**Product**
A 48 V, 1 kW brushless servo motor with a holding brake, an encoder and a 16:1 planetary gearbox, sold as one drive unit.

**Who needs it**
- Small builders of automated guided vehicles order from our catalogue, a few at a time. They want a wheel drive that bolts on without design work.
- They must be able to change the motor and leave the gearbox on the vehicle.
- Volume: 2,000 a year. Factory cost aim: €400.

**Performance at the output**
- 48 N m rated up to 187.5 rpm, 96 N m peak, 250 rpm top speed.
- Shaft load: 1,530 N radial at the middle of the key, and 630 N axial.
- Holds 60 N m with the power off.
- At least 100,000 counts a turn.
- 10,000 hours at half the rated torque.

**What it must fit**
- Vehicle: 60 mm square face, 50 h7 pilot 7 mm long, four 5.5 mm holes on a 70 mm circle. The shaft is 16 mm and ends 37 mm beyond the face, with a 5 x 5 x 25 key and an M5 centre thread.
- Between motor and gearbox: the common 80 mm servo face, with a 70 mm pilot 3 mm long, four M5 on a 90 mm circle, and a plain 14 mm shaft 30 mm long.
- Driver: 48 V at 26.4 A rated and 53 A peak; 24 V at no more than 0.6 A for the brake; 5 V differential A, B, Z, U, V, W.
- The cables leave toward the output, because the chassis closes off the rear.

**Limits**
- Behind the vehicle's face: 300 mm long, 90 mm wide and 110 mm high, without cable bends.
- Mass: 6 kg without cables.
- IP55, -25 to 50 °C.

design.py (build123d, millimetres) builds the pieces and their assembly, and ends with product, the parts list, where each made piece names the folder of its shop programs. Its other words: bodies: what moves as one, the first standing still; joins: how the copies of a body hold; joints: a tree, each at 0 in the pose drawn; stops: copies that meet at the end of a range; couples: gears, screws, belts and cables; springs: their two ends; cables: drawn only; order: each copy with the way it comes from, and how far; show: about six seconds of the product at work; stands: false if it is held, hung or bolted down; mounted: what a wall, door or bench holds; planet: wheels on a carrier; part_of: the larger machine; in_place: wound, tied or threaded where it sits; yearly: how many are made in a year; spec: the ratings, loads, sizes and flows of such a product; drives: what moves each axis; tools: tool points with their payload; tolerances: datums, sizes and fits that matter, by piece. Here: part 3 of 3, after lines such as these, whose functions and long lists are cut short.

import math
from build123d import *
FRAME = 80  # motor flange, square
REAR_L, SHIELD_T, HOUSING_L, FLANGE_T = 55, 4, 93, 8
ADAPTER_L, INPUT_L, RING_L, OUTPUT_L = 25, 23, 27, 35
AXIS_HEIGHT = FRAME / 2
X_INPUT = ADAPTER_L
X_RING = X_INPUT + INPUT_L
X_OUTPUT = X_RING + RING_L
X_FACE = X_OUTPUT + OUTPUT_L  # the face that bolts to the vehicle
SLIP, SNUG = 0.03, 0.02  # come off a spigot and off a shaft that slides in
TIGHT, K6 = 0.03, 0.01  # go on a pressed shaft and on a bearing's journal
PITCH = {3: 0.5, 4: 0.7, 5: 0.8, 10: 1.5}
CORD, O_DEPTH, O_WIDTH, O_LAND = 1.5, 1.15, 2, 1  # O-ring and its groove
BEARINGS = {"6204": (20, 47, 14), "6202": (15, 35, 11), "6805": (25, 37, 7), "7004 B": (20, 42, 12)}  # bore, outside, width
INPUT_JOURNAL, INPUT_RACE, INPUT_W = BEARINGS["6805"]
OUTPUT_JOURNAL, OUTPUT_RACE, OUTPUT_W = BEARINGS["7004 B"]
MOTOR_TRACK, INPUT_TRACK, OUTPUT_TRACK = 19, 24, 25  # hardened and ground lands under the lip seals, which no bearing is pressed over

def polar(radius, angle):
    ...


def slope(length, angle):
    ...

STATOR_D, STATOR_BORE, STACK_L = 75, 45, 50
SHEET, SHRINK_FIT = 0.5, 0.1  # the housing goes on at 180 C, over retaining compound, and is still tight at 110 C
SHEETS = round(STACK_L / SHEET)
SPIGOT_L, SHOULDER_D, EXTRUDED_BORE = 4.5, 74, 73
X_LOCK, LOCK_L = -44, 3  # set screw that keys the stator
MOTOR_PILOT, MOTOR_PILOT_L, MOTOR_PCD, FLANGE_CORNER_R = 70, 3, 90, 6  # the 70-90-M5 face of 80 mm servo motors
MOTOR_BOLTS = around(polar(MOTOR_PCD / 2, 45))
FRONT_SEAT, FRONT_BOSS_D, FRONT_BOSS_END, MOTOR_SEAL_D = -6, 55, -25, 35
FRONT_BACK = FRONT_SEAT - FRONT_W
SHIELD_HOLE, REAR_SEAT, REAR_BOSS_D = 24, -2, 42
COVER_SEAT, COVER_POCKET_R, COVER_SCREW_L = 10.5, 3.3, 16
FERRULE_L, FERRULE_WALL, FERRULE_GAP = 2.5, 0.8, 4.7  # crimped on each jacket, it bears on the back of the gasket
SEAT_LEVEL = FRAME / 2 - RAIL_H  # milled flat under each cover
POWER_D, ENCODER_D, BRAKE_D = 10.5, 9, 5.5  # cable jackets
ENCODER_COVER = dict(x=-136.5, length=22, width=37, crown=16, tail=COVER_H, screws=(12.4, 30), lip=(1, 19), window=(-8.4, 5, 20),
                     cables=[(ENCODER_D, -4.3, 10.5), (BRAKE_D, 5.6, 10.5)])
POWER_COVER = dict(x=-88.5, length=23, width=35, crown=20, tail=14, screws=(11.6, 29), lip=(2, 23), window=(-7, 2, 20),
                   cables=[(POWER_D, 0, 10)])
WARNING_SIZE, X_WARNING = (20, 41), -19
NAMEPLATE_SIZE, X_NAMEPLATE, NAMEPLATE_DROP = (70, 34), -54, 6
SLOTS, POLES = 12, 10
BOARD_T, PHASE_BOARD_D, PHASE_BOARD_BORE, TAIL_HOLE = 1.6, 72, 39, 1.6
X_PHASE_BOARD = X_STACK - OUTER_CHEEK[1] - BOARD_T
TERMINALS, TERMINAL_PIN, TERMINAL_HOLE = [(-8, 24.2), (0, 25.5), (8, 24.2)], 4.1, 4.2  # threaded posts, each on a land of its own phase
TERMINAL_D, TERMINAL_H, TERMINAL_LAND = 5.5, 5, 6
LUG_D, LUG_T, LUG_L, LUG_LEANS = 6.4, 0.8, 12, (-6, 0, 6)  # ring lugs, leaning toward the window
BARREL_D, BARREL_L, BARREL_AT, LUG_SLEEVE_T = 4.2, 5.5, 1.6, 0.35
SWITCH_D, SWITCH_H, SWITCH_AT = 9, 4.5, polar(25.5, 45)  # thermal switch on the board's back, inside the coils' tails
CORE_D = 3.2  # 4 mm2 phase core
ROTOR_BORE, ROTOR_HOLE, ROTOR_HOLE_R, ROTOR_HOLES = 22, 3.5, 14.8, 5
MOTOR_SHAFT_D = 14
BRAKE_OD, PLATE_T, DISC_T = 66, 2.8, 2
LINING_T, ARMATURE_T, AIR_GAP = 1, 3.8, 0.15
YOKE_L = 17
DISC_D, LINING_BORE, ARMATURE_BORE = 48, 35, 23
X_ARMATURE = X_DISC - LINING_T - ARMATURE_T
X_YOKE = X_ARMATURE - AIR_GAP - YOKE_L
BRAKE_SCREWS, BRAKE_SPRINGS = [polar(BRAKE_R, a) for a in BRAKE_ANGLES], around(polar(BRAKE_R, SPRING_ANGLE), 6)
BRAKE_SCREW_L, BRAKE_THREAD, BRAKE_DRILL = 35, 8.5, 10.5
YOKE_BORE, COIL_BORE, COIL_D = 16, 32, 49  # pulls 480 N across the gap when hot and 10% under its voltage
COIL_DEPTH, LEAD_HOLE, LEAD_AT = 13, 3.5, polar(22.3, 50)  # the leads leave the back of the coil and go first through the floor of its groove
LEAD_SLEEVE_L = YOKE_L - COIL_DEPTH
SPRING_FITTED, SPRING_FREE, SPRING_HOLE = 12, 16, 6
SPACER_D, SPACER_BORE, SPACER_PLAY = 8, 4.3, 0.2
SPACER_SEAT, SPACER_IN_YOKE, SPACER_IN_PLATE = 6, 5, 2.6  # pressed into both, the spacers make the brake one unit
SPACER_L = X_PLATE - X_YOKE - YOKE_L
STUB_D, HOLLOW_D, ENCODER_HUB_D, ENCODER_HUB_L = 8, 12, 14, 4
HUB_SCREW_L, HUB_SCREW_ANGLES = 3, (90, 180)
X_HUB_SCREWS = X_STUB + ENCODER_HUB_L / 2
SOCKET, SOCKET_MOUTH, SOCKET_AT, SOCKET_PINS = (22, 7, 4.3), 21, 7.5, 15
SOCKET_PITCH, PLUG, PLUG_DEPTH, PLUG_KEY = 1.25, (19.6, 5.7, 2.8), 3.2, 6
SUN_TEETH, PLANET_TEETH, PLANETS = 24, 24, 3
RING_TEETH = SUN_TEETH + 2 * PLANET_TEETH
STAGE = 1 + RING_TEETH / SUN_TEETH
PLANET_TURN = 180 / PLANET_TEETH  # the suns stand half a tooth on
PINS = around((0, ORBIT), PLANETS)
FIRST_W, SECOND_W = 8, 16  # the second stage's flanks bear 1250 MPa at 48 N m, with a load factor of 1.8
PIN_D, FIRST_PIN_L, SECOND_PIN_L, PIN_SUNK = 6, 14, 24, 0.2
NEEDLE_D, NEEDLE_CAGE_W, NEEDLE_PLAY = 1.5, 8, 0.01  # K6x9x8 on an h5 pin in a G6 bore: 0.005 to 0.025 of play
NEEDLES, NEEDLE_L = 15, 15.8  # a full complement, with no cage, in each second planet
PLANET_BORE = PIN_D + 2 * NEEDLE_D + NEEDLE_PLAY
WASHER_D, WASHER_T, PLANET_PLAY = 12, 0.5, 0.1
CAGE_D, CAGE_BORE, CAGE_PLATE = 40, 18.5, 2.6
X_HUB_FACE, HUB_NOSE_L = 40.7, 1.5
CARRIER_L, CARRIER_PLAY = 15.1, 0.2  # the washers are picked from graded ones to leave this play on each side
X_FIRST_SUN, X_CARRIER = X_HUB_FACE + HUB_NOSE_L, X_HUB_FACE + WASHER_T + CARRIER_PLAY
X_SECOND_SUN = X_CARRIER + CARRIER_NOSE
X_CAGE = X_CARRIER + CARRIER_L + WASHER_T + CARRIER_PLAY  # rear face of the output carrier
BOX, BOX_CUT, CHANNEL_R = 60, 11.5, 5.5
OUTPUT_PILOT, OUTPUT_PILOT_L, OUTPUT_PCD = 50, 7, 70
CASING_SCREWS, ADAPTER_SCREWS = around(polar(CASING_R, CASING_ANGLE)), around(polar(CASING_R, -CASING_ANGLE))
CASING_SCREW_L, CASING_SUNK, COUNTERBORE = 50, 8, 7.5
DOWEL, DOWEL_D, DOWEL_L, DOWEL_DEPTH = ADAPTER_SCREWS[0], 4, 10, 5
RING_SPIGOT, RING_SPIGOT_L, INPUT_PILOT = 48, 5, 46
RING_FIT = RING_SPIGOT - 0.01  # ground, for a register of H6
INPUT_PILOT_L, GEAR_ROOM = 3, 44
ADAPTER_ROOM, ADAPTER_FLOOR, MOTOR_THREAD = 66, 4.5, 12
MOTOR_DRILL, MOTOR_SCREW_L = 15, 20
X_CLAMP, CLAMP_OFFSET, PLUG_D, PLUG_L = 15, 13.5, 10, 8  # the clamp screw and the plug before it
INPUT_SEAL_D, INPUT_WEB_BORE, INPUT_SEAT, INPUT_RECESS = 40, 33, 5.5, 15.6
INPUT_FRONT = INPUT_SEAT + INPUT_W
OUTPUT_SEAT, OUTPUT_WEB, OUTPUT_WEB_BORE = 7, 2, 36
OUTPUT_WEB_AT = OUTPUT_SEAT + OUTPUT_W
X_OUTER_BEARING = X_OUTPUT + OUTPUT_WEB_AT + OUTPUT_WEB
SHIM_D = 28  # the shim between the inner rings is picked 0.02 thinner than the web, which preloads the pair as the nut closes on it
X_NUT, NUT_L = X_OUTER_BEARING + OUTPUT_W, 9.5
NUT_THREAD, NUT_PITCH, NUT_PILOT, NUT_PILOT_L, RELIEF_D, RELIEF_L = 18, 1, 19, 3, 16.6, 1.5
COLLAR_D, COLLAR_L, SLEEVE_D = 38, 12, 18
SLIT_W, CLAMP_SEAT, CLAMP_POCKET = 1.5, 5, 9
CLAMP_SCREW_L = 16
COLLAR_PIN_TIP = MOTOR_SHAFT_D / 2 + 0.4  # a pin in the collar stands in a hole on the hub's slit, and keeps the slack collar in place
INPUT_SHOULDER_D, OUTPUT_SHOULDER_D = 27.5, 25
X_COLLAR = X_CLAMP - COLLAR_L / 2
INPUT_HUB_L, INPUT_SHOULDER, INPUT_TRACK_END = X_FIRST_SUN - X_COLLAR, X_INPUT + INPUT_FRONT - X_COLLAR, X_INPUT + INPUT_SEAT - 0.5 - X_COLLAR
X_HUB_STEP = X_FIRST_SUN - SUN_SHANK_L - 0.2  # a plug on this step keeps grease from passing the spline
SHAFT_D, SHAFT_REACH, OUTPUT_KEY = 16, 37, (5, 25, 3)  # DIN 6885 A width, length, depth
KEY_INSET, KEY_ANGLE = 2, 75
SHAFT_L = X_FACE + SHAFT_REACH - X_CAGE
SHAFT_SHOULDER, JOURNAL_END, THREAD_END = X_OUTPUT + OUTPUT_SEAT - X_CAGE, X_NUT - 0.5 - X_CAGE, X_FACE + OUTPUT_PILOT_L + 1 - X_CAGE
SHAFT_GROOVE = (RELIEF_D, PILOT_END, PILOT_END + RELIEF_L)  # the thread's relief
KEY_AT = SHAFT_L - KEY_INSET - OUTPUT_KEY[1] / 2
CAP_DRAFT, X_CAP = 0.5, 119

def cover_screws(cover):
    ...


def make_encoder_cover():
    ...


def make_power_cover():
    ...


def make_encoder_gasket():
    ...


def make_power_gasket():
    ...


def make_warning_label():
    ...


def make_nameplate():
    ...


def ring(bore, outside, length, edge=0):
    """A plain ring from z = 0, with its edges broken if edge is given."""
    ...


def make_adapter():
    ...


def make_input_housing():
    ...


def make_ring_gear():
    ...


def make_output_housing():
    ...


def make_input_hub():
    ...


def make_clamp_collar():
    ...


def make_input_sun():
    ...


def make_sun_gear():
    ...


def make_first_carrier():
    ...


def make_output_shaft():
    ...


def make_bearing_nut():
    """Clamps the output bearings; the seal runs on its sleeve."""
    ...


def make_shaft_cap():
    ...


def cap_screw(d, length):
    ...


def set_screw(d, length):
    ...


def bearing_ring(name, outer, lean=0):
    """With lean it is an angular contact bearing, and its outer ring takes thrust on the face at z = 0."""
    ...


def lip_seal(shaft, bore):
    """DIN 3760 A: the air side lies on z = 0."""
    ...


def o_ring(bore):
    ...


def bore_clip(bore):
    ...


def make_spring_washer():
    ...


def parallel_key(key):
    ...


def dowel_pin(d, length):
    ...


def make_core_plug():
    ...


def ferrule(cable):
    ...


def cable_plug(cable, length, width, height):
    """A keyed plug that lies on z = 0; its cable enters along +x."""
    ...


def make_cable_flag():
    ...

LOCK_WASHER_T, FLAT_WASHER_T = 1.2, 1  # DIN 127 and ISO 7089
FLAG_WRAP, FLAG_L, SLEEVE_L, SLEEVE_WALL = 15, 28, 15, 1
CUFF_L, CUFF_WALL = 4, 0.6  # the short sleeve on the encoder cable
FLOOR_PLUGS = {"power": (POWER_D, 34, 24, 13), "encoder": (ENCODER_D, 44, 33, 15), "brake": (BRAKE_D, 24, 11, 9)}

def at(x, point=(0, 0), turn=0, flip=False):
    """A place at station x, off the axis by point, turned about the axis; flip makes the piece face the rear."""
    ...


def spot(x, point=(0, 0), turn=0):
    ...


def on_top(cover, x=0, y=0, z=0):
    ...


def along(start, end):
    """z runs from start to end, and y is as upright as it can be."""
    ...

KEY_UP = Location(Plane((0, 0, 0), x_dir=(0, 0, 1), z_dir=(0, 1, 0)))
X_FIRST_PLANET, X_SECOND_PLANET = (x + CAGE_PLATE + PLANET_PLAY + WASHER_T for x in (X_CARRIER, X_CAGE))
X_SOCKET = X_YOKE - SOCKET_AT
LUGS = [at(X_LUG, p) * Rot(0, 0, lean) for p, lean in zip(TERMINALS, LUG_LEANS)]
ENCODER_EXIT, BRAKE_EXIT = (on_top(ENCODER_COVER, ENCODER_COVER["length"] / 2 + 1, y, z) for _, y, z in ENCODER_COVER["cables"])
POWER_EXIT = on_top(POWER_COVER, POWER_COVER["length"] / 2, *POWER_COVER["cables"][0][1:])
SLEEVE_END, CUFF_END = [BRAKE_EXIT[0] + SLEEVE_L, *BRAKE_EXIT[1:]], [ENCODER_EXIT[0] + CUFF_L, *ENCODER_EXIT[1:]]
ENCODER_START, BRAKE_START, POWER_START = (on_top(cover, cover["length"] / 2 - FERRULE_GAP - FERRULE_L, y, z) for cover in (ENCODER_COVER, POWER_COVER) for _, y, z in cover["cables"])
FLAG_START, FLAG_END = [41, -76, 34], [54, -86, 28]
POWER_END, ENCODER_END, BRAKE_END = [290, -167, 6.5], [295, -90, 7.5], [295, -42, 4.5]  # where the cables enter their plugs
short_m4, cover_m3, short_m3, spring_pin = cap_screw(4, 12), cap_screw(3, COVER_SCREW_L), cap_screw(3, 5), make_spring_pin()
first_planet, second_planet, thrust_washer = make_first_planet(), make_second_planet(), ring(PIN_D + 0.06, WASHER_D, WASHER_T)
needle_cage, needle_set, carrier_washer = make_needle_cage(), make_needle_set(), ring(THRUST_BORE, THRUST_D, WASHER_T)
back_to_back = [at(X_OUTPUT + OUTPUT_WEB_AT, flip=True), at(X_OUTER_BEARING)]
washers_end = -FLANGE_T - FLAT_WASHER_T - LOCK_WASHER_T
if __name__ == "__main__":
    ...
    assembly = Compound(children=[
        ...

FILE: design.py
        along(BRAKE_START, BRAKE_EXIT) * ferrule(BRAKE_D),  # Brake ferrule-1
        along(POWER_START, POWER_EXIT) * ferrule(POWER_D),  # Power ferrule-1
        Pos(ENCODER_COVER["x"], 0, AXIS_HEIGHT + SEAT_LEVEL) * make_encoder_gasket(),  # Encoder gasket-1
        Pos(POWER_COVER["x"], 0, AXIS_HEIGHT + SEAT_LEVEL) * make_power_gasket(),  # Power gasket-1
        Pos(*on_top(ENCODER_COVER)) * make_encoder_cover(),  # Encoder cover-1
        Pos(*on_top(POWER_COVER)) * make_power_cover(),  # Power cover-1
        *[Pos(*on_top(cover, x, y, COVER_SEAT)) * cover_m3 for cover in (ENCODER_COVER, POWER_COVER) for x, y in cover_screws(cover)],  # Cover screw with thread sealant
        Pos(X_WARNING, 0, FRAME) * make_warning_label(),  # Warning label-1
        Location((X_NAMEPLATE, -FRAME / 2, AXIS_HEIGHT - NAMEPLATE_DROP), (90, 0, 0)) * make_nameplate(),  # Nameplate-1
        at(0) * make_adapter(),  # Adapter-1
        *[at(-FLANGE_T - FLAT_WASHER_T, p) * ring(5.3, 10, FLAT_WASHER_T) for p in MOTOR_BOLTS],  # Flat washer
        *[at(washers_end, p) * make_spring_washer() for p in MOTOR_BOLTS],  # Spring washer
        *[at(washers_end, p, flip=True) * cap_screw(5, MOTOR_SCREW_L) for p in MOTOR_BOLTS],  # Motor screw
        *[at(ADAPTER_L - ADAPTER_FLOOR, p, flip=True) * short_m4 for p in ADAPTER_SCREWS],  # Adapter screw with thread lock
        at(X_CLAMP, (0.75 - FRAME / 2, -CLAMP_OFFSET)) * Rot(0, -90, 0) * set_screw(PLUG_D, PLUG_L),  # Access plug with thread sealant-1
        at(X_COLLAR) * make_clamp_collar(),  # Clamp collar-1
        at(X_CLAMP, (0, COLLAR_PIN_TIP)) * Rot(-90, 0, 0) * spring_pin,  # Spring pin-2
        at(X_CLAMP, (-CLAMP_SEAT, -CLAMP_OFFSET)) * Rot(0, -90, 0) * cap_screw(5, CLAMP_SCREW_L),  # Clamp screw with thread lock-1
        at(X_COLLAR) * make_input_hub(),  # Input hub-1
        at(X_HUB_STEP) * make_core_plug(),  # Core plug-1
        at(X_INPUT) * make_input_housing(),  # Input housing-1
        at(X_INPUT - INPUT_PILOT_L) * lip_seal(INPUT_TRACK, INPUT_SEAL_D),  # Input seal-1
        at(X_INPUT + INPUT_SEAT) * bearing_ring("6805", outer=True),  # Input bearing outer ring-1
        at(X_INPUT + INPUT_SEAT) * bearing_ring("6805", outer=False),  # Input bearing inner ring-1
        at(X_INPUT + INPUT_FRONT) * bore_clip(37),  # Input bearing circlip-1
        *[at(X_INPUT + CASING_SUNK, p, flip=True) * cap_screw(4, CASING_SCREW_L) for p in CASING_SCREWS],  # Casing screw with thread lock
        at(X_RING) * make_ring_gear(),  # Ring gear-1
        *[at(x) * o_ring(47.5) for x in (X_RING - O_WIDTH / 2, X_OUTPUT + O_WIDTH / 2)],  # Casing O-ring
        at(X_OUTPUT - DOWEL_DEPTH, DOWEL) * dowel_pin(DOWEL_D, DOWEL_L),  # Ring dowel-1
        at(X_FIRST_SUN, turn=PLANET_TURN) * make_input_sun(),  # Input sun-1
        at(X_SECOND_SUN, turn=PLANET_TURN) * make_sun_gear(),  # Sun gear-1
        *[at(x) * carrier_washer for x in (X_HUB_FACE, X_CARRIER + CARRIER_L)],  # Carrier washer
        at(X_CARRIER) * make_first_carrier(),  # First carrier-1
        *[at(X_FIRST_PLANET, p) * first_planet for p in PINS],  # First planet
        *[at(X_FIRST_PLANET, p) * needle_cage for p in PINS],  # Needle cage
        *[at(X_CARRIER + (CARRIER_L - FIRST_PIN_L) / 2, p) * dowel_pin(PIN_D, FIRST_PIN_L) for p in PINS],  # First planet pin
        *[at(x, p) * thrust_washer for p in PINS for x in (X_CARRIER + CAGE_PLATE, X_FIRST_PLANET + FIRST_W + PLANET_PLAY)],  # Thrust washer
        at(X_CAGE, turn=KEY_ANGLE) * make_output_shaft(),  # Output shaft-1
        *[at(X_SECOND_PLANET, p, KEY_ANGLE) * second_planet for p in PINS],  # Second planet
        *[at(X_SECOND_PLANET + (SECOND_W - NEEDLE_L) / 2, p, KEY_ANGLE) * needle_set for p in PINS],  # Needle set
        *[at(X_CAGE + PIN_SUNK, p, KEY_ANGLE) * dowel_pin(PIN_D, SECOND_PIN_L) for p in PINS],  # Second planet pin
        *[at(x, p, KEY_ANGLE) * thrust_washer for p in PINS for x in (X_CAGE + CAGE_PLATE, X_SECOND_PLANET + SECOND_W + PLANET_PLAY)],  # Thrust washer
        at(X_OUTPUT) * make_output_housing(),  # Output housing-1
        *[place * bearing_ring("7004 B", outer=True, lean=2) for place in back_to_back],  # Output bearing outer ring
        *[place * bearing_ring("7004 B", outer=False, lean=2) for place in back_to_back],  # Output bearing inner ring
        at(X_OUTPUT + OUTPUT_WEB_AT) * ring(OUTPUT_JOURNAL + 0.08, SHIM_D, OUTPUT_WEB),  # Output shim-1
        at(X_NUT) * make_bearing_nut(),  # Bearing nut-1
        at(X_FACE + OUTPUT_PILOT_L, flip=True) * lip_seal(OUTPUT_TRACK, OUTPUT_RACE),  # Output seal-1
        at(X_CAGE + KEY_AT, (0, SHAFT_D / 2 - OUTPUT_KEY[2]), KEY_ANGLE) * KEY_UP * parallel_key(OUTPUT_KEY),  # Output key-1
        at(X_CAP, turn=KEY_ANGLE) * make_shaft_cap(),  # Shaft cap-1
        along(BRAKE_EXIT, SLEEVE_END) * ring(BRAKE_D, BRAKE_D + 2 * SLEEVE_WALL, SLEEVE_L),  # Cable sleeve-1
        along(ENCODER_EXIT, CUFF_END) * ring(ENCODER_D, ENCODER_D + 2 * CUFF_WALL, CUFF_L),  # Cable cuff-1
        along(FLAG_START, FLAG_END) * make_cable_flag(),  # Cable flag-1
        Pos(POWER_END[0], POWER_END[1], 0) * cable_plug(*FLOOR_PLUGS["power"]),  # Power plug-1
        Pos(ENCODER_END[0], ENCODER_END[1], 0) * cable_plug(*FLOOR_PLUGS["encoder"]),  # Feedback plug-1
        Pos(BRAKE_END[0], BRAKE_END[1], 0) * cable_plug(*FLOOR_PLUGS["brake"]),  # Brake plug-1
    ])


# ================================================================ product
def made(name, material, finish, **more):
    return {name: {"folder": name.lower().replace(" ", "_"), "material": material, "finish": finish, **more}}


def bought(name, what, finish="bright steel", **more):
    return {name: {"bought": what, "finish": finish, **more}}


def thread(male, d, pitch, start, end):
    return {"male": male, "d": d, "pitch": pitch, "from": [round(v, 3) for v in start], "to": [round(v, 3) for v in end]}


def copies(name, count, first=1):
    return [f"{name}-{k}" for k in range(first, first + count)]


def put(names, way, travel):
    return {"put": [names] if isinstance(names, str) else names, "from": way, "travel": travel}


def first(name):
    return {"put": [name]}


def cable(d, finish, points, start, end):
    """A cable through points, leaving along start and arriving along end."""
    steps = [(Vector(*b) - Vector(*a)).normalized() for a, b in zip(points, points[1:])]
    ways = [Vector(*start), *[a + b for a, b in zip(steps, steps[1:])], Vector(*end)]
    return {"d": d, "finish": finish, "through": [["frame", list(p[:3]), [round(v, 3) for v in way.normalized()]] for p, way in zip(points, ways)]}


def phase_core(k):
    """From the power cable's jacket, down through the window, into its lug."""
    (x0, _, z0), (x, y, z) = POWER_START, (LUGS[k] * Pos(0, LUG_L - 1, BARREL_AT)).position
    y0, z0 = TERMINALS[k][0] / 4, z0 + (-1.1 if LUG_LEANS[k] else 2.1)
    bend, lean = x0 + 1 - x, slope(1, LUG_LEANS[k])
    points = [[x0 + 1, y0, z0], [x + 0.29 * bend, (y0 + y) / 2, z0 - 0.29 * bend], [x, y - lean * (z0 - bend - z), z0 - bend], [x, y, z]]
    return cable(CORE_D, f"{PHASE_COLOURS[k]} plastic", points, REAR, [0, lean, -1])


def switch_lead(k):
    """From the thermal switch, up past the third lug and through the window to the power cable."""
    (x0, y0, z0), (u, v) = POWER_START, polar(SWITCH_D / 2, 118)
    x, y, z = spot(X_PHASE_BOARD - 1.9 - k, (SWITCH_AT[0] + u, SWITCH_AT[1] + v))
    points = [[x, y, z], [x, y - 4.1, z + 8.5], [x + 1.5, y - 6.7, z + 13.5], [x + 2.1, y - 7.7, z + 19.5],
              [x + 4.5 + 0.25 * k, y - 10, z + 25.6 + 0.65 * k], [x0 + 1, y0 + 3.4 - 0.9 * k, z0 + 0.7 + 0.9 * k]]
    return cable(0.8, "white plastic", points, [0, *polar(1, 118)], FRONT)


def lug_way(k):
    return [0, *polar(1, 90 + LUG_LEANS[k - 1])]

def encoder_core(k):
    """From the encoder cable's jacket to its cavity in the plug."""
    x0, y0, z0 = ENCODER_START[0], ENCODER_START[1] + 1.2 * (2 - k // 3), ENCODER_START[2] + 1.2 * (k % 3 - 1)
    x, y, z = spot(X_SOCKET, (SOCKET_PITCH * (SOCKET_PINS // 2 - k), SOCKET_MOUTH + PLUG[1] - PLUG_DEPTH))
    points = [[x0, y0, z0], [x0 - 7, 0.7 * y0 + 0.3 * y, z0 - 3], [x + 2, 0.93 * y, z + 13], [x, y, z]]
    return cable(0.8, f"{CORE_COLOURS[k]} plastic", points, REAR, DOWN)


def brake_core(side):
    """From the brake cable's jacket, down past the encoder, through the yoke's back to the coil."""
    (x0, y0, z0), (x, y, z) = BRAKE_START, spot(X_YOKE, LEAD_AT)
    points = [[x0, y0 + side, z0], [x0 - 6.5, y0 + side, z0 - 6.5], [x - 3, y0 + 2 + side, z + 17], [x - 4.2, y - 1.5 + side, z + 4.2], [x, y + side, z], [x + LEAD_SLEEVE_L + 0.1, y + side, z]]
    way = cable(1.2, "black plastic", points, REAR, FRONT)
    way["through"][-2][2] = FRONT
    return way


def held(datums, *features, general="ISO 2768-mK"):
    """A piece's datums, and the features that are held closer than the general tolerance."""
    return {"general": general, "datums": datums, "features": list(features)}


def seat(bearing, z, fit, position):
    return {"at": [0, BEARINGS[bearing][1] / 2, z], "size": fit, "position": position, "ra": 1.6}


def pin_holes(points, z):
    return [{"at": [*p, z], "size": "H7", "position": 0.02} for p in points]


def rollers(stage, k):
    """What a planet runs on: a cage in the first stage, a full set of needles in the second."""
    return f"Needle cage-{k}" if stage == "First" else f"Needle set-{k}"


def planet_steps(stage, carrier, turn, washer, after):
    """Each planet is stacked with its greased needles and its washers on a short slave pin and goes into its window; its own pin, pressed in from the rear, drives the slave out."""
    steps = []
    for k, pin in enumerate(PINS):
        outward = [0, *polar(1, math.degrees(math.atan2(pin[1], pin[0])) + turn)]
        steps += [{"group": f"{stage} planet {k + 1}", "steps": [
            first(f"{stage} planet-{k + 1}"), put(rollers(stage, k + 1), FRONT, 20),
            put(f"Thrust washer-{washer + 2 * k}", REAR, 5), put(f"Thrust washer-{washer + 2 * k + 1}", FRONT, 5)]}]
        carrier += [put(f"@{stage} planet {k + 1}", outward, 20), put(f"{stage} planet pin-{k + 1}", REAR, 30)]
    return steps + [{"group": f"{stage} carrier", "steps": carrier + after}]


FRONT, REAR, NEAR = [1, 0, 0], [-1, 0, 0], [0, -1, 0]
UP, DOWN = [0, 0, 1], [0, 0, -1]
BLACK, DARK_SCREW, CAST, ALLOY = "#232a33 paint", "#26292e zinc flake", "aluminium A380", "aluminium 6061-T6"
GEAR_STEEL, SHAFT_STEEL, IRON = "case-hardening steel 16MnCr5", "alloy steel 42CrMo4", "electrical steel M400-50A"
STAMPED = "DIN 6930-m"
STATOR_SHEETS, ROTOR_SHEETS = copies("Stator lamination", SHEETS), copies("Rotor lamination", SHEETS)
COILS, MAGNETS = copies("Stator coil", SLOTS), copies("Rotor magnet", POLES)
OUTPUT_BEARING = "angular contact ball bearing 7004 B 2RS, 20 x 42 x 12, 40 degrees, universally matched"
ENCODER = "closed hollow-shaft optical encoder 38 x 18, bore 8, with own bearings, spring plate and socket; 2500 lines, 10-pole U V W, RS-422, 5 V 0.2 A, -40 to 120 C"
INNER_PAIR, OUTER_PAIR = ([f"Output bearing {side} ring-{k}" for side in ("outer", "inner")] for k in (1, 2))
PHASE_COLOURS = ["yellow", "green", "blue"]
CORE_COLOURS = ["red", "black", *[c for signal in ("grey", "green", "yellow", "brown", "blue", "orange") for c in (signal, "white")], "black"]  # 5 V, 0 V, A B Z U V W, shield

product = {
    "name": "48 V 1 kW brushless servo motor with brake, encoder and 16:1 planetary gearbox",
    "yearly": 2000,
    "pieces": {
        **made("Stator housing", ALLOY, "#20242d anodised aluminium"),
        **made("Front flange", CAST, BLACK),
        **made("Rear shield", CAST, BLACK),
        **made("Rear housing", CAST, BLACK),
        **made("Encoder cover", CAST, BLACK),
        **made("Power cover", CAST, BLACK),
        **made("Encoder gasket", "rubber NBR", "black rubber"),
        **made("Power gasket", "rubber NBR", "black rubber"),
        **made("Warning label", "PET", "#eef0f4 plastic"),
        **made("Nameplate", "PET", "#b9bbbd plastic"),
        **made("Stator lamination", IRON, "grey steel"),
        **made("Tooth insulator", "PPS-GF40", "#b89a68 plastic"),
        **made("Phase board", "FR4", "green"),
        **made("Rotor shaft", SHAFT_STEEL, "ground steel"),
        **made("Rotor lamination", IRON, "grey steel"),
        **made("Balance ring", "brass C360", "brass"),
        **made("Brake hub", "steel C45", "blackened steel"),
        **made("Brake plate", "steel C45", "ground steel"),
        **made("Brake disc", "stainless steel 304", "stainless steel"),
        **made("Brake armature", "mild steel S235", "nickel"),
        **made("Brake yoke", "mild steel S235", "zinc steel"),
        **made("Brake spacer", "stainless steel 303", "stainless steel"),
        **made("Brake spring", "spring steel", "spring steel"),
        **made("Adapter", ALLOY, "#28323c anodised aluminium"),
        **made("Input housing", ALLOY, "#28323c anodised aluminium"),
        **made("Ring gear", SHAFT_STEEL, "#1b2430 blackened steel"),
        **made("Output housing", ALLOY, "#d3d0bf anodised aluminium"),
        **made("Input hub", SHAFT_STEEL, "ground steel"),
        **made("Clamp collar", "steel C45", "blackened steel"),
        **made("Input sun", GEAR_STEEL, "ground steel"),
        **made("Sun gear", GEAR_STEEL, "ground steel"),
        **made("First planet", GEAR_STEEL, "ground steel"),
        **made("Second planet", GEAR_STEEL, "ground steel"),
        **made("First carrier", SHAFT_STEEL, "bright steel"),
        **made("Output shaft", SHAFT_STEEL, "ground steel", threads=[thread(True, NUT_THREAD, NUT_PITCH, (0, 0, THREAD_END), (0, 0, SHAFT_GROOVE[2]))]),
        **made("Bearing nut", SHAFT_STEEL, "ground steel", threads=[thread(False, NUT_THREAD, NUT_PITCH, (0, 0, NUT_L), (0, 0, NUT_PILOT_L))]),
        **made("Shaft cap", "TPE", "#9cf05a plastic"),
        **bought("Stator coil", "class H enamelled copper wire 1.32, 14 turns on an aramid slot liner", "copper", material="copper", grams=23),
        **bought("Phase terminal", "solder-in screw terminal post M3 x 5, tinned brass, 60 A", "tin", material="brass", grams=0.8,
                 threads=[thread(False, 3, PITCH[3], (0, 0, -TERMINAL_H), (0, 0, BOARD_T))]),
        **bought("Thermal switch", "insulated bimetal thermal switch 9 x 4.5, normally closed, opens at 130 C, with two leads", "black plastic", material="steel", grams=1),
        **bought("Phase lug", "crimp ring terminal M3, 4 mm2, tinned copper, 60 A", "tin", material="copper", grams=0.6),
        **bought("Lug sleeve", "heat-shrink sleeve 6/3 x 6, 175 C", "black rubber", material="PVDF", grams=0.05),
        **{name: piece for place, d in (("Power", POWER_D), ("Encoder", ENCODER_D), ("Brake", BRAKE_D))
           for name, piece in bought(f"{place} ferrule", f"strain relief crimp ferrule for a {d:g} cable, {FERRULE_L} long", "nickel", material="brass", grams=round(d / 18, 1)).items()},
        **bought("Rotor magnet", "sintered NdFeB loaf magnet N38SH 11 x 3 x 50, nickel plated", "nickel", material="neodymium", grams=11.4),
        **bought("Magnet banding", "glass fibre banding tape, class H, 0.25 thick", "#cfc58f plastic", material="glass fibre", grams=3),
        # The lined disc is ground to 4 thick, within 0.02, after bonding, which keeps the air gap; the linings come at size here
        **bought("Brake lining", "friction lining ring 48 x 35 x 1, asbestos free, static friction 0.33 or more", "#5b4a38 plastic", material="friction material", grams=1.7),
        **bought("Brake coil", "potted brake coil 24 V 11.5 W, 50 ohm, leads at the back, for a 5 N m spring-applied brake", "copper", material="copper", grams=76),
        **bought("Encoder body", ENCODER, "black plastic", material="aluminium", grams=32),
        **bought("Encoder spring plate", ENCODER, "stainless steel", material="stainless spring steel 301", grams=1.9, flexible=True),
        **bought("Encoder shaft", ENCODER, "brass", material="brass", grams=10,
                 threads=[thread(False, 3, PITCH[3], *[(*polar(d / 2, a), X_HUB_SCREWS - X_YOKE) for d in (ENCODER_HUB_D, STUB_D)]) for a in HUB_SCREW_ANGLES]),
        **bought("Encoder plug", "keyed, latching 15-pin encoder plug, pitch 1.25, 1 A, 125 C", "white plastic", material="PBT", grams=0.3),
        **bought("Power plug", "keyed power plug, 3 poles 60 A and 2 poles 5 A", "black plastic", material="PA6", grams=16),
        **bought("Feedback plug", "D-sub 15 plug with shielded hood", "black plastic", material="ABS", grams=24),
        **bought("Brake plug", "keyed 2-pole plug 5 A", "black plastic", material="PA6", grams=3),
        **bought("Cable sleeve", "heat-shrink sleeve 8/4 x 15", "black rubber", material="rubber", grams=0.3),
        **bought("Cable cuff", "heat-shrink sleeve 12/6 x 4", "black rubber", material="rubber", grams=0.1),
        **bought("Brake lead sleeve", "silicone grommet sleeve 2.7 x 3.5 x 4", "white rubber", material="silicone", grams=0.02),
        **bought("Cable flag", "self-adhesive cable flag label", "#e9e6ea plastic", material="PET", grams=0.1),
        # The rotor's two bearings come shielded on both sides (2Z) and greased for life, for 160 C; the input bearing runs in the gearbox's grease.
        **{name: piece for place, size in (("Front", "6204"), ("Rear", "6202"), ("Input", "6805")) for side in ("outer", "inner")
           for name, piece in bought(f"{place} bearing {side} ring", f"BEARING {size}").items()},
        **bought("Output bearing outer ring", OUTPUT_BEARING, material="bearing steel 100Cr6", grams=44),
        **bought("Output bearing inner ring", OUTPUT_BEARING, material="bearing steel 100Cr6", grams=20),
        **bought("Needle cage", "needle roller bearing cage K6x9x8", material="bearing steel 100Cr6", grams=1.1),
        **bought("Needle set", f"full-complement needle roller bearing of {NEEDLES} loose needles {NEEDLE_D} x {NEEDLE_L}, grade G2, of one gauge", material="bearing steel 100Cr6", grams=3.3),
        **bought("First planet pin", "hardened and ground bearing pin 6 h5 x 14, 100Cr6", material="hardened steel, 60 HRC", grams=3.1),
        **bought("Second planet pin", "hardened and ground bearing pin 6 h5 x 24, 100Cr6", material="hardened steel, 60 HRC", grams=5.3),
        **bought("Ring dowel", "hardened dowel pin 4 m6 x 10, steel, ISO 8734", material="hardened steel, 60 HRC", grams=1),
        **bought("Thrust washer", "shim ring 6 x 12 x 0.5, hardened steel, DIN 988", material="hardened steel", grams=0.33),
        **bought("Carrier washer", "shim ring 18 x 25 x 0.5, hardened steel, DIN 988", material="hardened steel", grams=0.9),
        **bought("Output shim", "shim ring 20 x 28 x 2, steel, DIN 988, graded", material="steel", grams=4.7),
        **bought("Spring pin", "slotted spring pin ISO 8752 2 x 10, heavy duty, 2.82 kN", "oiled spring steel", material="spring steel", grams=0.146, flexible=True),
        **bought("Core plug", "disc expansion plug 14 x 1.6, steel", material="steel", grams=1.9),
        **bought("Motor shaft seal", "rotary shaft seal 19 x 35 x 7, type A, fkm", "black rubber", material="rubber FKM", grams=10),
        **bought("Input seal", "rotary shaft seal 24 x 40 x 7, type A, fkm", "black rubber", material="rubber FKM", grams=12),
        **bought("Output seal", "rotary shaft seal 25 x 42 x 7, type A, nbr", "black rubber", material="rubber NBR", grams=13),
        **bought("Flange O-ring", "ORING 72.5x1.5", "black rubber", material="rubber NBR"),
        **bought("Shield O-ring", "ORING 71.5x1.5", "black rubber", material="rubber NBR"),
        **bought("Rear O-ring", "ORING 69.5x1.5", "black rubber", material="rubber NBR"),
        **bought("Casing O-ring", "ORING 47.5x1.5", "black rubber", material="rubber NBR"),
        **bought("Front bearing circlip", "bore circlip DIN 472 47 x 1.75, groove 49.5 x 1.85", "blackened steel", material="spring steel", grams=6.5, flexible=True),
        **bought("Input bearing circlip", "bore circlip DIN 472 37 x 1.5, groove 39 x 1.6", "blackened steel", material="spring steel", grams=3.7, flexible=True),
        **bought("Shaft circlip", "shaft circlip DIN 471 20 x 1.2, groove 19 x 1.3", "blackened steel", material="spring steel", grams=1.3, flexible=True),
        **bought("Brake hub circlip", "shaft circlip DIN 471 12 x 1, groove 11.5 x 1.1", "blackened steel", material="spring steel", grams=0.5, flexible=True),
        **bought("Wave washer", "wave spring washer for bearing 6202, 34.6 x 29 x 0.4, 60 N", material="spring steel", grams=0.9, flexible=True),
        **bought("Brake key", "parallel key DIN6885 A 4 x 4 x 8, steel C45", material="steel C45", grams=0.9),
        **bought("Output key", "parallel key DIN6885 A 5 x 5 x 25, steel C45", material="steel C45", grams=4.7),
        **bought("Spring washer", "spring lock washer M5, DIN 127 B, 5.1 x 9.2 x 1.2", "zinc steel", material="zinc steel", grams=0.36),
        **bought("Flat washer", "ISO7089 M5", "zinc steel"),
        **bought("Motor screw", f"ISO4762 M5x{MOTOR_SCREW_L}", "zinc steel"),
        **bought("Clamp screw with thread lock", f"ISO4762 M5x{CLAMP_SCREW_L}", "blackened steel"),
        **bought("Tie screw with thread lock", "ISO4762 M4x12", "zinc steel"),
        **bought("Adapter screw with thread lock", "ISO4762 M4x12", "zinc steel"),
        **bought("Rear housing screw", "ISO4762 M4x60", DARK_SCREW),
        **bought("Casing screw with thread lock", f"ISO4762 M4x{CASING_SCREW_L}", "blackened steel"),
        **bought("Brake screw with thread lock", f"ISO4762 M4x{BRAKE_SCREW_L}", "blackened steel"),
        **bought("Cover screw with thread sealant", f"ISO4762 M3x{COVER_SCREW_L}", DARK_SCREW),
        **bought("Terminal screw with thread lock", "ISO4762 M3x5", "zinc steel"),
        **bought("Encoder screw with thread lock", "ISO4762 M3x5", "zinc steel"),
        **bought("Encoder hub screw with thread lock", f"ISO4026 M3x{HUB_SCREW_L}", "zinc steel"),
        **bought("Stator set screw with thread sealant", f"ISO4026 M3x{LOCK_L}", "zinc steel"),
        **bought("Access plug with thread sealant", f"ISO4026 M{PLUG_D}x{PLUG_L}", DARK_SCREW),
    },
    "bodies": {
        "frame": [],
        "output": ["Output shaft-1", *copies("Second planet pin", 3), *copies("Thrust washer", 6, 7), *copies("Output bearing inner ring", 2),
                   "Output shim-1", "Bearing nut-1", "Output key-1", "Shaft cap-1"],
        "carrier": ["First carrier-1", "Sun gear-1", "Carrier washer-2", *copies("First planet pin", 3), *copies("Thrust washer", 6)],
        # The brake disc with its linings turns with the rotor, but also floats along its hub
        "rotor": ["Rotor shaft-1", *ROTOR_SHEETS, *MAGNETS, "Magnet banding-1", *copies("Balance ring", 2), "Front bearing inner ring-1", "Rear bearing inner ring-1",
                  "Shaft circlip-1", "Brake key-1", "Brake hub-1", "Brake hub circlip-1", "Brake disc-1", *copies("Brake lining", 2), "Encoder shaft-1", *copies("Encoder hub screw with thread lock", 2),
                  "Input hub-1", "Core plug-1", "Clamp collar-1", "Spring pin-2", "Clamp screw with thread lock-1", "Input sun-1", "Carrier washer-1", "Input bearing inner ring-1"],
        **{f"{stage.lower()} planet {k}": [f"{stage} planet-{k}", rollers(stage, k)] for stage in ("First", "Second") for k in (1, 2, 3)},
        "armature": ["Brake armature-1"],
    },
    "joins": [
        *[[sheet, "Stator housing-1", how] for sheet in STATOR_SHEETS for how in ("press", "glue")],  # welded into one pack first, and shrunk in over a retaining compound for 200 C
        *[[sheet, "Rotor shaft-1", "press"] for sheet in ROTOR_SHEETS + copies("Balance ring", 2)],
        ["Balance ring-1", ROTOR_SHEETS[0], "glue"],
        ["Balance ring-2", ROTOR_SHEETS[-1], "glue"],
        *[[magnet, "Magnet banding-1", "glue"] for magnet in MAGNETS],  # each is also bonded to its flat on the laminations
        *[[lead, "Phase board-1", "solder"] for lead in COILS + copies("Phase terminal", 3)],
        ["Thermal switch-1", "Phase board-1", "glue"],
        ["Front bearing inner ring-1", "Rotor shaft-1", "press"],
        ["Rear bearing inner ring-1", "Rotor shaft-1", "press"],
        ["Motor shaft seal-1", "Front flange-1", "press"],
        *[[lining, "Brake disc-1", "glue"] for lining in copies("Brake lining", 2)],
        *[[part, "Brake yoke-1", "glue"] for part in ("Brake coil-1", "Brake lead sleeve-1")],
        *[[spacer, part, "press"] for spacer in copies("Brake spacer", 3) for part in ("Brake yoke-1", "Brake plate-1")],
        *[[f"Lug sleeve-{k}", f"Phase lug-{k}", "press"] for k in (1, 2, 3)],  # shrunk on
        ["Spring pin-1", "Stator housing-1", "press"],
        ["Spring pin-2", "Clamp collar-1", "press"],
        ["Encoder plug-1", "Encoder body-1", "press"],  # pushed in, and held by its latch
        ["Warning label-1", "Stator housing-1", "glue"],
        ["Nameplate-1", "Stator housing-1", "glue"],
        ["Clamp collar-1", "Input hub-1", "clamp"],
        ["Input hub-1", "Rotor shaft-1", "clamp"],
        *[[part, "Input hub-1", "press"] for part in ("Input sun-1", "Core plug-1", "Input bearing inner ring-1")],
        ["Core plug-1", "Input hub-1", "glue"],  # bedded in anaerobic sealant
        ["Sun gear-1", "First carrier-1", "press"],
        ["Bearing nut-1", "Output shaft-1", "glue"],  # anaerobic thread lock, which also seals the pilot
        ["Input seal-1", "Input housing-1", "press"],
        *[[pin, "First carrier-1", "press"] for pin in copies("First planet pin", 3)],
        *[[part, "Output shaft-1", "press"] for part in [*copies("Second planet pin", 3), *copies("Output bearing inner ring", 2), "Output key-1", "Shaft cap-1"]],
        *[[part, "Output housing-1", "press"] for part in ("Output seal-1", "Ring dowel-1")],
    ],
    "joints": [
        {"name": "output", "type": "hinge", "on": "frame", "moves": "output", "at": spot(X_OUTER_BEARING), "axis": FRONT},
        # The first carrier has no bearing in the frame: it floats on its planets, between its two washers
        {"name": "carrier", "type": "hinge", "on": "frame", "moves": "carrier", "at": spot(X_SECOND_SUN), "axis": FRONT},
        {"name": "rotor", "type": "hinge", "on": "frame", "moves": "rotor", "at": spot(FRONT_BACK), "axis": FRONT},
        *[{"name": f"{stage} planet {k + 1}", "type": "hinge", "on": on, "moves": f"{stage} planet {k + 1}", "at": spot(x, pin, turn), "axis": FRONT}
          for stage, on, x, turn in (("first", "carrier", X_FIRST_PLANET + FIRST_W / 2, 0), ("second", "output", X_SECOND_PLANET + SECOND_W / 2, KEY_ANGLE)) for k, pin in enumerate(PINS)],
        # The brake's coil pulls the armature back, and its springs apply it.
        {"name": "brake", "type": "slide", "on": "frame", "moves": "armature", "at": spot(X_ARMATURE), "axis": REAR, "range": [0, AIR_GAP]},
    ],
    "stops": [
        {"joint": "brake", "at": 0, "between": ["Brake armature-1", "Brake lining-2"]},
        {"joint": "brake", "at": AIR_GAP, "between": ["Brake armature-1", "Brake yoke-1"]},
    ],
    "couples": [
        *[{"follows": f"second planet {k}", "drive": "output", "ratio": -RING_TEETH / PLANET_TEETH, "between": [f"Second planet-{k}", "Ring gear-1"], "planet": True} for k in (1, 2, 3)],
        {"follows": "carrier", "drive": "output", "ratio": STAGE, "between": ["Sun gear-1", "Second planet-1"], "planet": True},
        *[{"follows": f"first planet {k}", "drive": "carrier", "ratio": -RING_TEETH / PLANET_TEETH, "between": [f"First planet-{k}", "Ring gear-1"], "planet": True} for k in (1, 2, 3)],
        {"follows": "rotor", "drive": "carrier", "ratio": STAGE, "between": ["Input sun-1", "First planet-1"], "planet": True},
    ],
    "springs": [{"copy": f"Brake spring-{k + 1}", "from": ["frame", spot(X_ARMATURE - SPRING_FITTED, p)], "to": ["armature", spot(X_ARMATURE, p)]} for k, p in enumerate(BRAKE_SPRINGS)],
    "drives": [{"joint": "output", "by": [COILS[0], MAGNETS[0]], "rated": 48, "peak": 96, "speed": 1500, "brake": True}],  # the rated torque lasts up to 1125 degrees a second
    "tools": [{"on": "Output shaft-1", "at": spot(X_CAGE + KEY_AT), "payload_kg": 156}],  # it has no payload: this is the shaft's radial rating of 1530 N
    # Supply, all from the vehicle's servo driver, which has the fuses, and whose stop circuit cuts the 48 V stage and the brake's 24 V together:
    #   48 V, 26.4 A rated and 53 A peak: power plug, power cable 3 x 4 mm2, lugs, phase terminals, phase board, twelve coils in star; the driver's I2t limit guards the winding
    #   24 V, 0.48 A: brake plug, brake cable 2 x 0.5 mm2, brake coil; with the supply off the springs hold the shaft
    #   Stop circuit: power plug, two thin cores of 0.25 mm2 in the power cable, thermal switch, which opens at 130 C
    #   5 V, 0.2 A: feedback plug, encoder cable of 14 cores and shield, encoder plug, encoder; A, B, Z, U, V, W return as RS-422 pairs
    "cables": [
        cable(POWER_D, "#1f252e rubber", [POWER_START, POWER_EXIT, [-56, -8, 89], [-35.7, -27.5, 86.5], [-10.8, -48.5, 74], [15.3, -75, 52], [38.7, -109.5, 28],
                                          [63.9, -134.4, 14], [100.6, -144.8, 7], [154.6, -151, 5.4], [210, -161.6, 5.4], [255, -166, 5.6], POWER_END], FRONT, FRONT),
        cable(ENCODER_D, "#27323f rubber", [ENCODER_START, ENCODER_EXIT, CUFF_END, [-104, -10, 96], [-80.7, -23, 102], [-50.3, -37, 97], [-13, -55, 87], [24.5, -77.8, 67],
                                            [66.7, -106.7, 43], [104.7, -118, 28], [165, -113.8, 14], [221, -104.2, 7], [263, -95, 6], ENCODER_END], FRONT, FRONT),
        cable(BRAKE_D, "#1f252e rubber", [BRAKE_START, BRAKE_EXIT, SLEEVE_END, [-95, 1, 101], [-76.7, -6, 105], [-50.8, -14.7, 102], [-23.2, -24.6, 94], [1.7, -38.2, 85],
                                          [20, -52, 66], FLAG_START, FLAG_END, [74, -94, 18], [108, -90.8, 10], [147, -79.3, 5], [187, -66.2, 3], [233.6, -59.3, 3], [268.5, -48, 3], BRAKE_END], FRONT, FRONT),
        *[phase_core(k) for k in range(3)],
        *[switch_lead(k) for k in range(2)],  # each is crimped to a thin core of the power cable under the cover
        *[encoder_core(k) for k in range(SOCKET_PINS)],
        *[brake_core(side) for side in (-0.7, 0.7)],  # each is a lead of the coil, crimped to a core of the cable under the cover
    ],
    "order": [
        {"group": "phase board", "steps": [first("Phase board-1"), put(copies("Phase terminal", 3), REAR, 10), put("Thermal switch-1", REAR, 10)]},  # the posts are soldered while both faces are free
        *[{"group": f"lug {k}", "steps": [first(f"Phase lug-{k}"), put(f"Lug sleeve-{k}", lug_way(k), 10)]} for k in (1, 2, 3)],  # crimped on the power cable at the bench
        # The pack is opened on its hinges, so that the winder's needle has a free way round each tooth, and is closed and welded before the board goes on; it stays closed here
        {"group": "stator", "steps": [
            first(STATOR_SHEETS[0]), *[put(sheet, FRONT, 5) for sheet in STATOR_SHEETS[1:]],
            put(copies("Tooth insulator", SLOTS), FRONT, 10), put(copies("Tooth insulator", SLOTS, SLOTS + 1), REAR, 10),
            {"put": COILS, "in_place": "wound"}, put("@phase board", REAR, 10)]},
        {"group": "rotor", "steps": [
            first("Rotor shaft-1"), put("Balance ring-1", REAR, 125), *[put(sheet, REAR, 125) for sheet in ROTOR_SHEETS], put("Balance ring-2", REAR, 70),
            *[put(magnet, [0, *polar(1, k * 360 / POLES)], 10) for k, magnet in enumerate(MAGNETS)], {"put": ["Magnet banding-1"], "in_place": "wound"},
            put(["Rear bearing outer ring-1", "Rear bearing inner ring-1"], REAR, 60)]},
        {"group": "front end", "steps": [
            first("Front flange-1"), put(["Front bearing outer ring-1", "Front bearing inner ring-1"], REAR, 25), put("Front bearing circlip-1", REAR, 10),
            put("Flange O-ring-1", REAR, 20), put("@rotor", REAR, 65), put("Shaft circlip-1", FRONT, 40), put("Motor shaft seal-1", FRONT, 40)]},
        {"group": "shield", "steps": [first("Rear shield-1"), put("Shield O-ring-1", FRONT, 10), put("Rear O-ring-1", REAR, 10), put("Wave washer-1", FRONT, 20)]},
        {"group": "friction disc", "steps": [first("Brake disc-1"), put("Brake lining-1", FRONT, 5), put("Brake lining-2", REAR, 5)]},
        # The brake is built poles up, with its disc centred on a mandrel, and is tested for air gap and torque before it meets the motor.
        {"group": "brake", "steps": [
            first("Brake yoke-1"), put("Brake lead sleeve-1", REAR, 10), put("Brake coil-1", FRONT, 20), put(copies("Brake spacer", 3), FRONT, 10), put(copies("Brake spring", 6), FRONT, 20),
            put("Brake armature-1", FRONT, 15), put("@friction disc", FRONT, 15), put("Brake plate-1", FRONT, 10)]},
        *planet_steps("First", [first("First carrier-1"), put("Sun gear-1", FRONT, 15)], 0, 1, [put("Carrier washer-2", FRONT, 25)]),
        *planet_steps("Second", [first("Output shaft-1")], KEY_ANGLE, 7, [put(INNER_PAIR, FRONT, 70), put("Output shim-1", FRONT, 60)]),
        {"group": "input end", "steps": [
            first("Input housing-1"), put(["Input bearing outer ring-1", "Input bearing inner ring-1"], FRONT, 25), put("Input bearing circlip-1", FRONT, 15),
            put("Input hub-1", FRONT, 45), put("Input sun-1", FRONT, 20), put("Carrier washer-1", FRONT, 20), put("Core plug-1", REAR, 30), put("Input seal-1", REAR, 25)]},
        {"group": "ring", "steps": [first("Ring gear-1"), put("Casing O-ring-1", REAR, 10), put("Casing O-ring-2", FRONT, 10)]},
        # 10 g of synthetic grease goes in with the first carrier, and is left out here
        {"group": "gearbox", "steps": [
            first("Output housing-1"), put("@Second carrier", REAR, 80), put(OUTER_PAIR, FRONT, 55), put("Bearing nut-1", FRONT, 45), put("Output seal-1", FRONT, 45), put("Ring dowel-1", REAR, 25),
            put("@ring", REAR, 30), put("@First carrier", REAR, 40), put("@input end", REAR, 20), put(copies("Casing screw with thread lock", 4), REAR, 65),
            put("Clamp collar-1", REAR, 20), put("Spring pin-2", UP, 15), put("Clamp screw with thread lock-1", NEAR, 35), put("Adapter-1", REAR, 25), put(copies("Adapter screw with thread lock", 4), REAR, 40)]},
        first("Stator housing-1"), put("@stator", FRONT, 100), put("Stator set screw with thread sealant-1", UP, 10), put("@front end", FRONT, 145), put(copies("Tie screw with thread lock", 4), FRONT, 20),
        # The lugs come in through the window, and are screwed to their posts from the open rear end.
        *[put(f"@lug {k}", lug_way(k), 25) for k in (1, 2, 3)], put(copies("Terminal screw with thread lock", 3), REAR, 15),
        put("Spring pin-1", REAR, 12), put("@shield", REAR, 65), put(copies("Tie screw with thread lock", 4, 5), REAR, 20),
        put("Brake key-1", UP, 3) | {"path": [[0, 0, 3], [-15, 0, 0]]}, put("Brake hub-1", REAR, 55), put("Brake hub circlip-1", REAR, 45),
        put("@brake", REAR, 50), put(copies("Brake screw with thread lock", 3), REAR, 45),
        # The encoder slides on until its feet lie flat. With a direct current holding the rotor, its shaft is turned to the edge of the live U signal and set, and the slots trim the rest.
        put(["Encoder body-1", "Encoder shaft-1", "Encoder spring plate-1"], REAR, 25), put(copies("Encoder screw with thread lock", 2), REAR, 20), put("Encoder plug-1", UP, 20),
        *[put(f"Encoder hub screw with thread lock-{k + 1}", [0, *polar(1, a)], 10) for k, a in enumerate(HUB_SCREW_ANGLES)],
        put("Rear housing-1", REAR, 60), put(copies("Rear housing screw", 4), REAR, 70),
        put(["Encoder gasket-1", "Power gasket-1"], UP, 10), put(["Encoder ferrule-1", "Brake ferrule-1", "Power ferrule-1"], REAR, 5),
        put(["Encoder cover-1", "Power cover-1"], UP, 25), put(copies("Cover screw with thread sealant", 8), UP, 30),
        put("@gearbox", FRONT, 40), put(copies("Flat washer", 4), REAR, 10), put(copies("Spring washer", 4), REAR, 10), put(copies("Motor screw", 4), REAR, 30),
        put("Access plug with thread sealant-1", NEAR, 15), put("Output key-1", [0, *polar(1, 90 + KEY_ANGLE)], 10), put("Shaft cap-1", FRONT, 35),
        put("Warning label-1", UP, 5), put("Nameplate-1", NEAR, 5), put(["Cable sleeve-1", "Cable cuff-1"], UP, 20), put("Cable flag-1", UP, 20),
        put(["Power plug-1", "Feedback plug-1", "Brake plug-1"], FRONT, 20),
    ],
    "show": [
        {"move": {"brake": AIR_GAP}, "seconds": 0.4},
        {"move": {"output": 360}, "seconds": 3},
        {"move": {"output": 90}, "seconds": 2.2},
        {"move": {"brake": 0}, "seconds": 0.4},
    ],
    # Off centre in the second mesh, at worst: register 0.016, bearing seats 0.01, pins 0.01, and 0.015 for the teeth after hardening; the backlash takes 0.055.
    "tolerances": {
        "Stator housing": held([[0, FRAME / 2 - 1.5, HOUSING_L]], {"at": [STATOR_D / 2, 0, HOUSING_L / 2], "size": [-0.03, 0]}),
        "Stator lamination": held([[0, -STATOR_D / 2 + 2, 0]], {"at": [0, -(STATOR_D + SHRINK_FIT) / 2, SHEET / 2], "size": [-0.02, 0.07]}, general=STAMPED),
        "Rotor lamination": held([[0, -ROTOR_BORE / 2 - 1, 0]], {"at": [0, -ROTOR_BORE / 2, SHEET / 2], "size": [-0.055, 0.005]}, general=STAMPED),
        "Front flange": held([[0, 30, 0], [0, (MOTOR_PILOT - SLIP) / 2, 1]], seat("6204", FRONT_SEAT - 5, "H7", 0.04)),
        "Rear shield": held([[0, FRAME / 2 - 1.5, SHIELD_T], [0, (SHOULDER_D - SLIP) / 2, SHIELD_T + 0.5]], seat("6202", REAR_SEAT + 5, "H7", 0.04)),
        "Brake spacer": held([[0, (SPACER_SEAT + SPACER_D) / 4, 0]], {"at": [0, (SPACER_SEAT + SPACER_D) / 4, SPACER_L], "place": 0.02},
                             *[{"at": [0, (SPACER_SEAT + TIGHT) / 2, z], "size": [-0.01, 0]} for z in (-1, SPACER_L + 1)]),
        "Brake yoke": held([[0, COIL_D / 2 + 4, YOKE_L]], *pin_holes(BRAKE_SCREWS, YOKE_L - 2)),
        "Brake plate": held([[0, DISC_D / 2, 0]], *pin_holes(BRAKE_SCREWS, PLATE_T / 2)),
        "Input housing": held([[0, BOX / 2 - 3, INPUT_L], [0, RING_SPIGOT / 2, INPUT_L - 4]], seat("6805", INPUT_SEAT + 3, "H7", 0.02), {"at": [0, RING_SPIGOT / 2, INPUT_L - 4], "size": "H6"}),
        "Ring gear": held([[0, BOX / 2 - 3, RING_L], [0, RING_FIT / 2, RING_L + 3]], *[{"at": [0, RING_FIT / 2, z], "size": [-0.006, 0.004], "position": 0.01} for z in (-3, RING_L + 3)]),
        "Output housing": held([[0, BOX / 2 - 3, 0], [0, RING_SPIGOT / 2, 4]], {"at": [0, RING_SPIGOT / 2, 4], "size": "H6"},
                               seat("7004 B", OUTPUT_SEAT + 5, "JS6", 0.02), seat("7004 B", OUTPUT_WEB_AT + 7, "JS6", 0.02),
                               {"at": [0, (OUTPUT_PILOT - SNUG) / 2, OUTPUT_L + OUTPUT_PILOT_L / 2], "size": [-0.005, SNUG], "position": 0.04}),  # the pilot, 50 h7
        "Input hub": held([[0, INPUT_SHOULDER_D / 2 - 0.5, INPUT_SHOULDER], [0, (INPUT_JOURNAL + K6) / 2, INPUT_SHOULDER - INPUT_W / 2]],
                          {"at": [MOTOR_SHAFT_D / 2, 0, COLLAR_L / 2], "size": "H7", "position": 0.02, "ra": 0.8}),
        "First carrier": held([[0, -CAGE_D / 2 + 4, 0], [0, -CAGE_D / 2, CARRIER_L / 2]], *pin_holes(PINS, CAGE_PLATE / 2)),
        "Output shaft": held([[0, 1 - OUTPUT_SHOULDER_D / 2, SHAFT_SHOULDER], [0, (OUTPUT_JOURNAL + K6) / 2, SHAFT_SHOULDER + 5]], *pin_holes(PINS, CAGE_PLATE / 2)),
        **{name: held([[0, WASHER_D / 2 - 0.5, 0]], {"at": [0, 0, FIRST_W / 2], "d": PLANET_BORE, "size": [-0.005, 0.004], "ra": 0.2}) for name in ("First planet", "Second planet")},
    },
    "spec": {
        "grams": 5300,
        "volts": 48, "watts": 1000, "ip": 55, "rpm": 3000, "celsius": [-25, 50],
        "loads": [{"joint": "output", "newton_metres": 48},
                  {"on": "Output shaft-1", "newtons": 1530, "way": UP, "at": spot(X_CAGE + KEY_AT)},
                  {"on": "Output shaft-1", "newtons": 630, "way": REAR, "at": spot(X_CAGE + SHAFT_L)}],
        "mates": [["Output housing-1", f"PCD {OUTPUT_PCD}"]],
    },
    "stands": False, "mounted": ["Output housing-1"], "part_of": "automated guided vehicle",
}
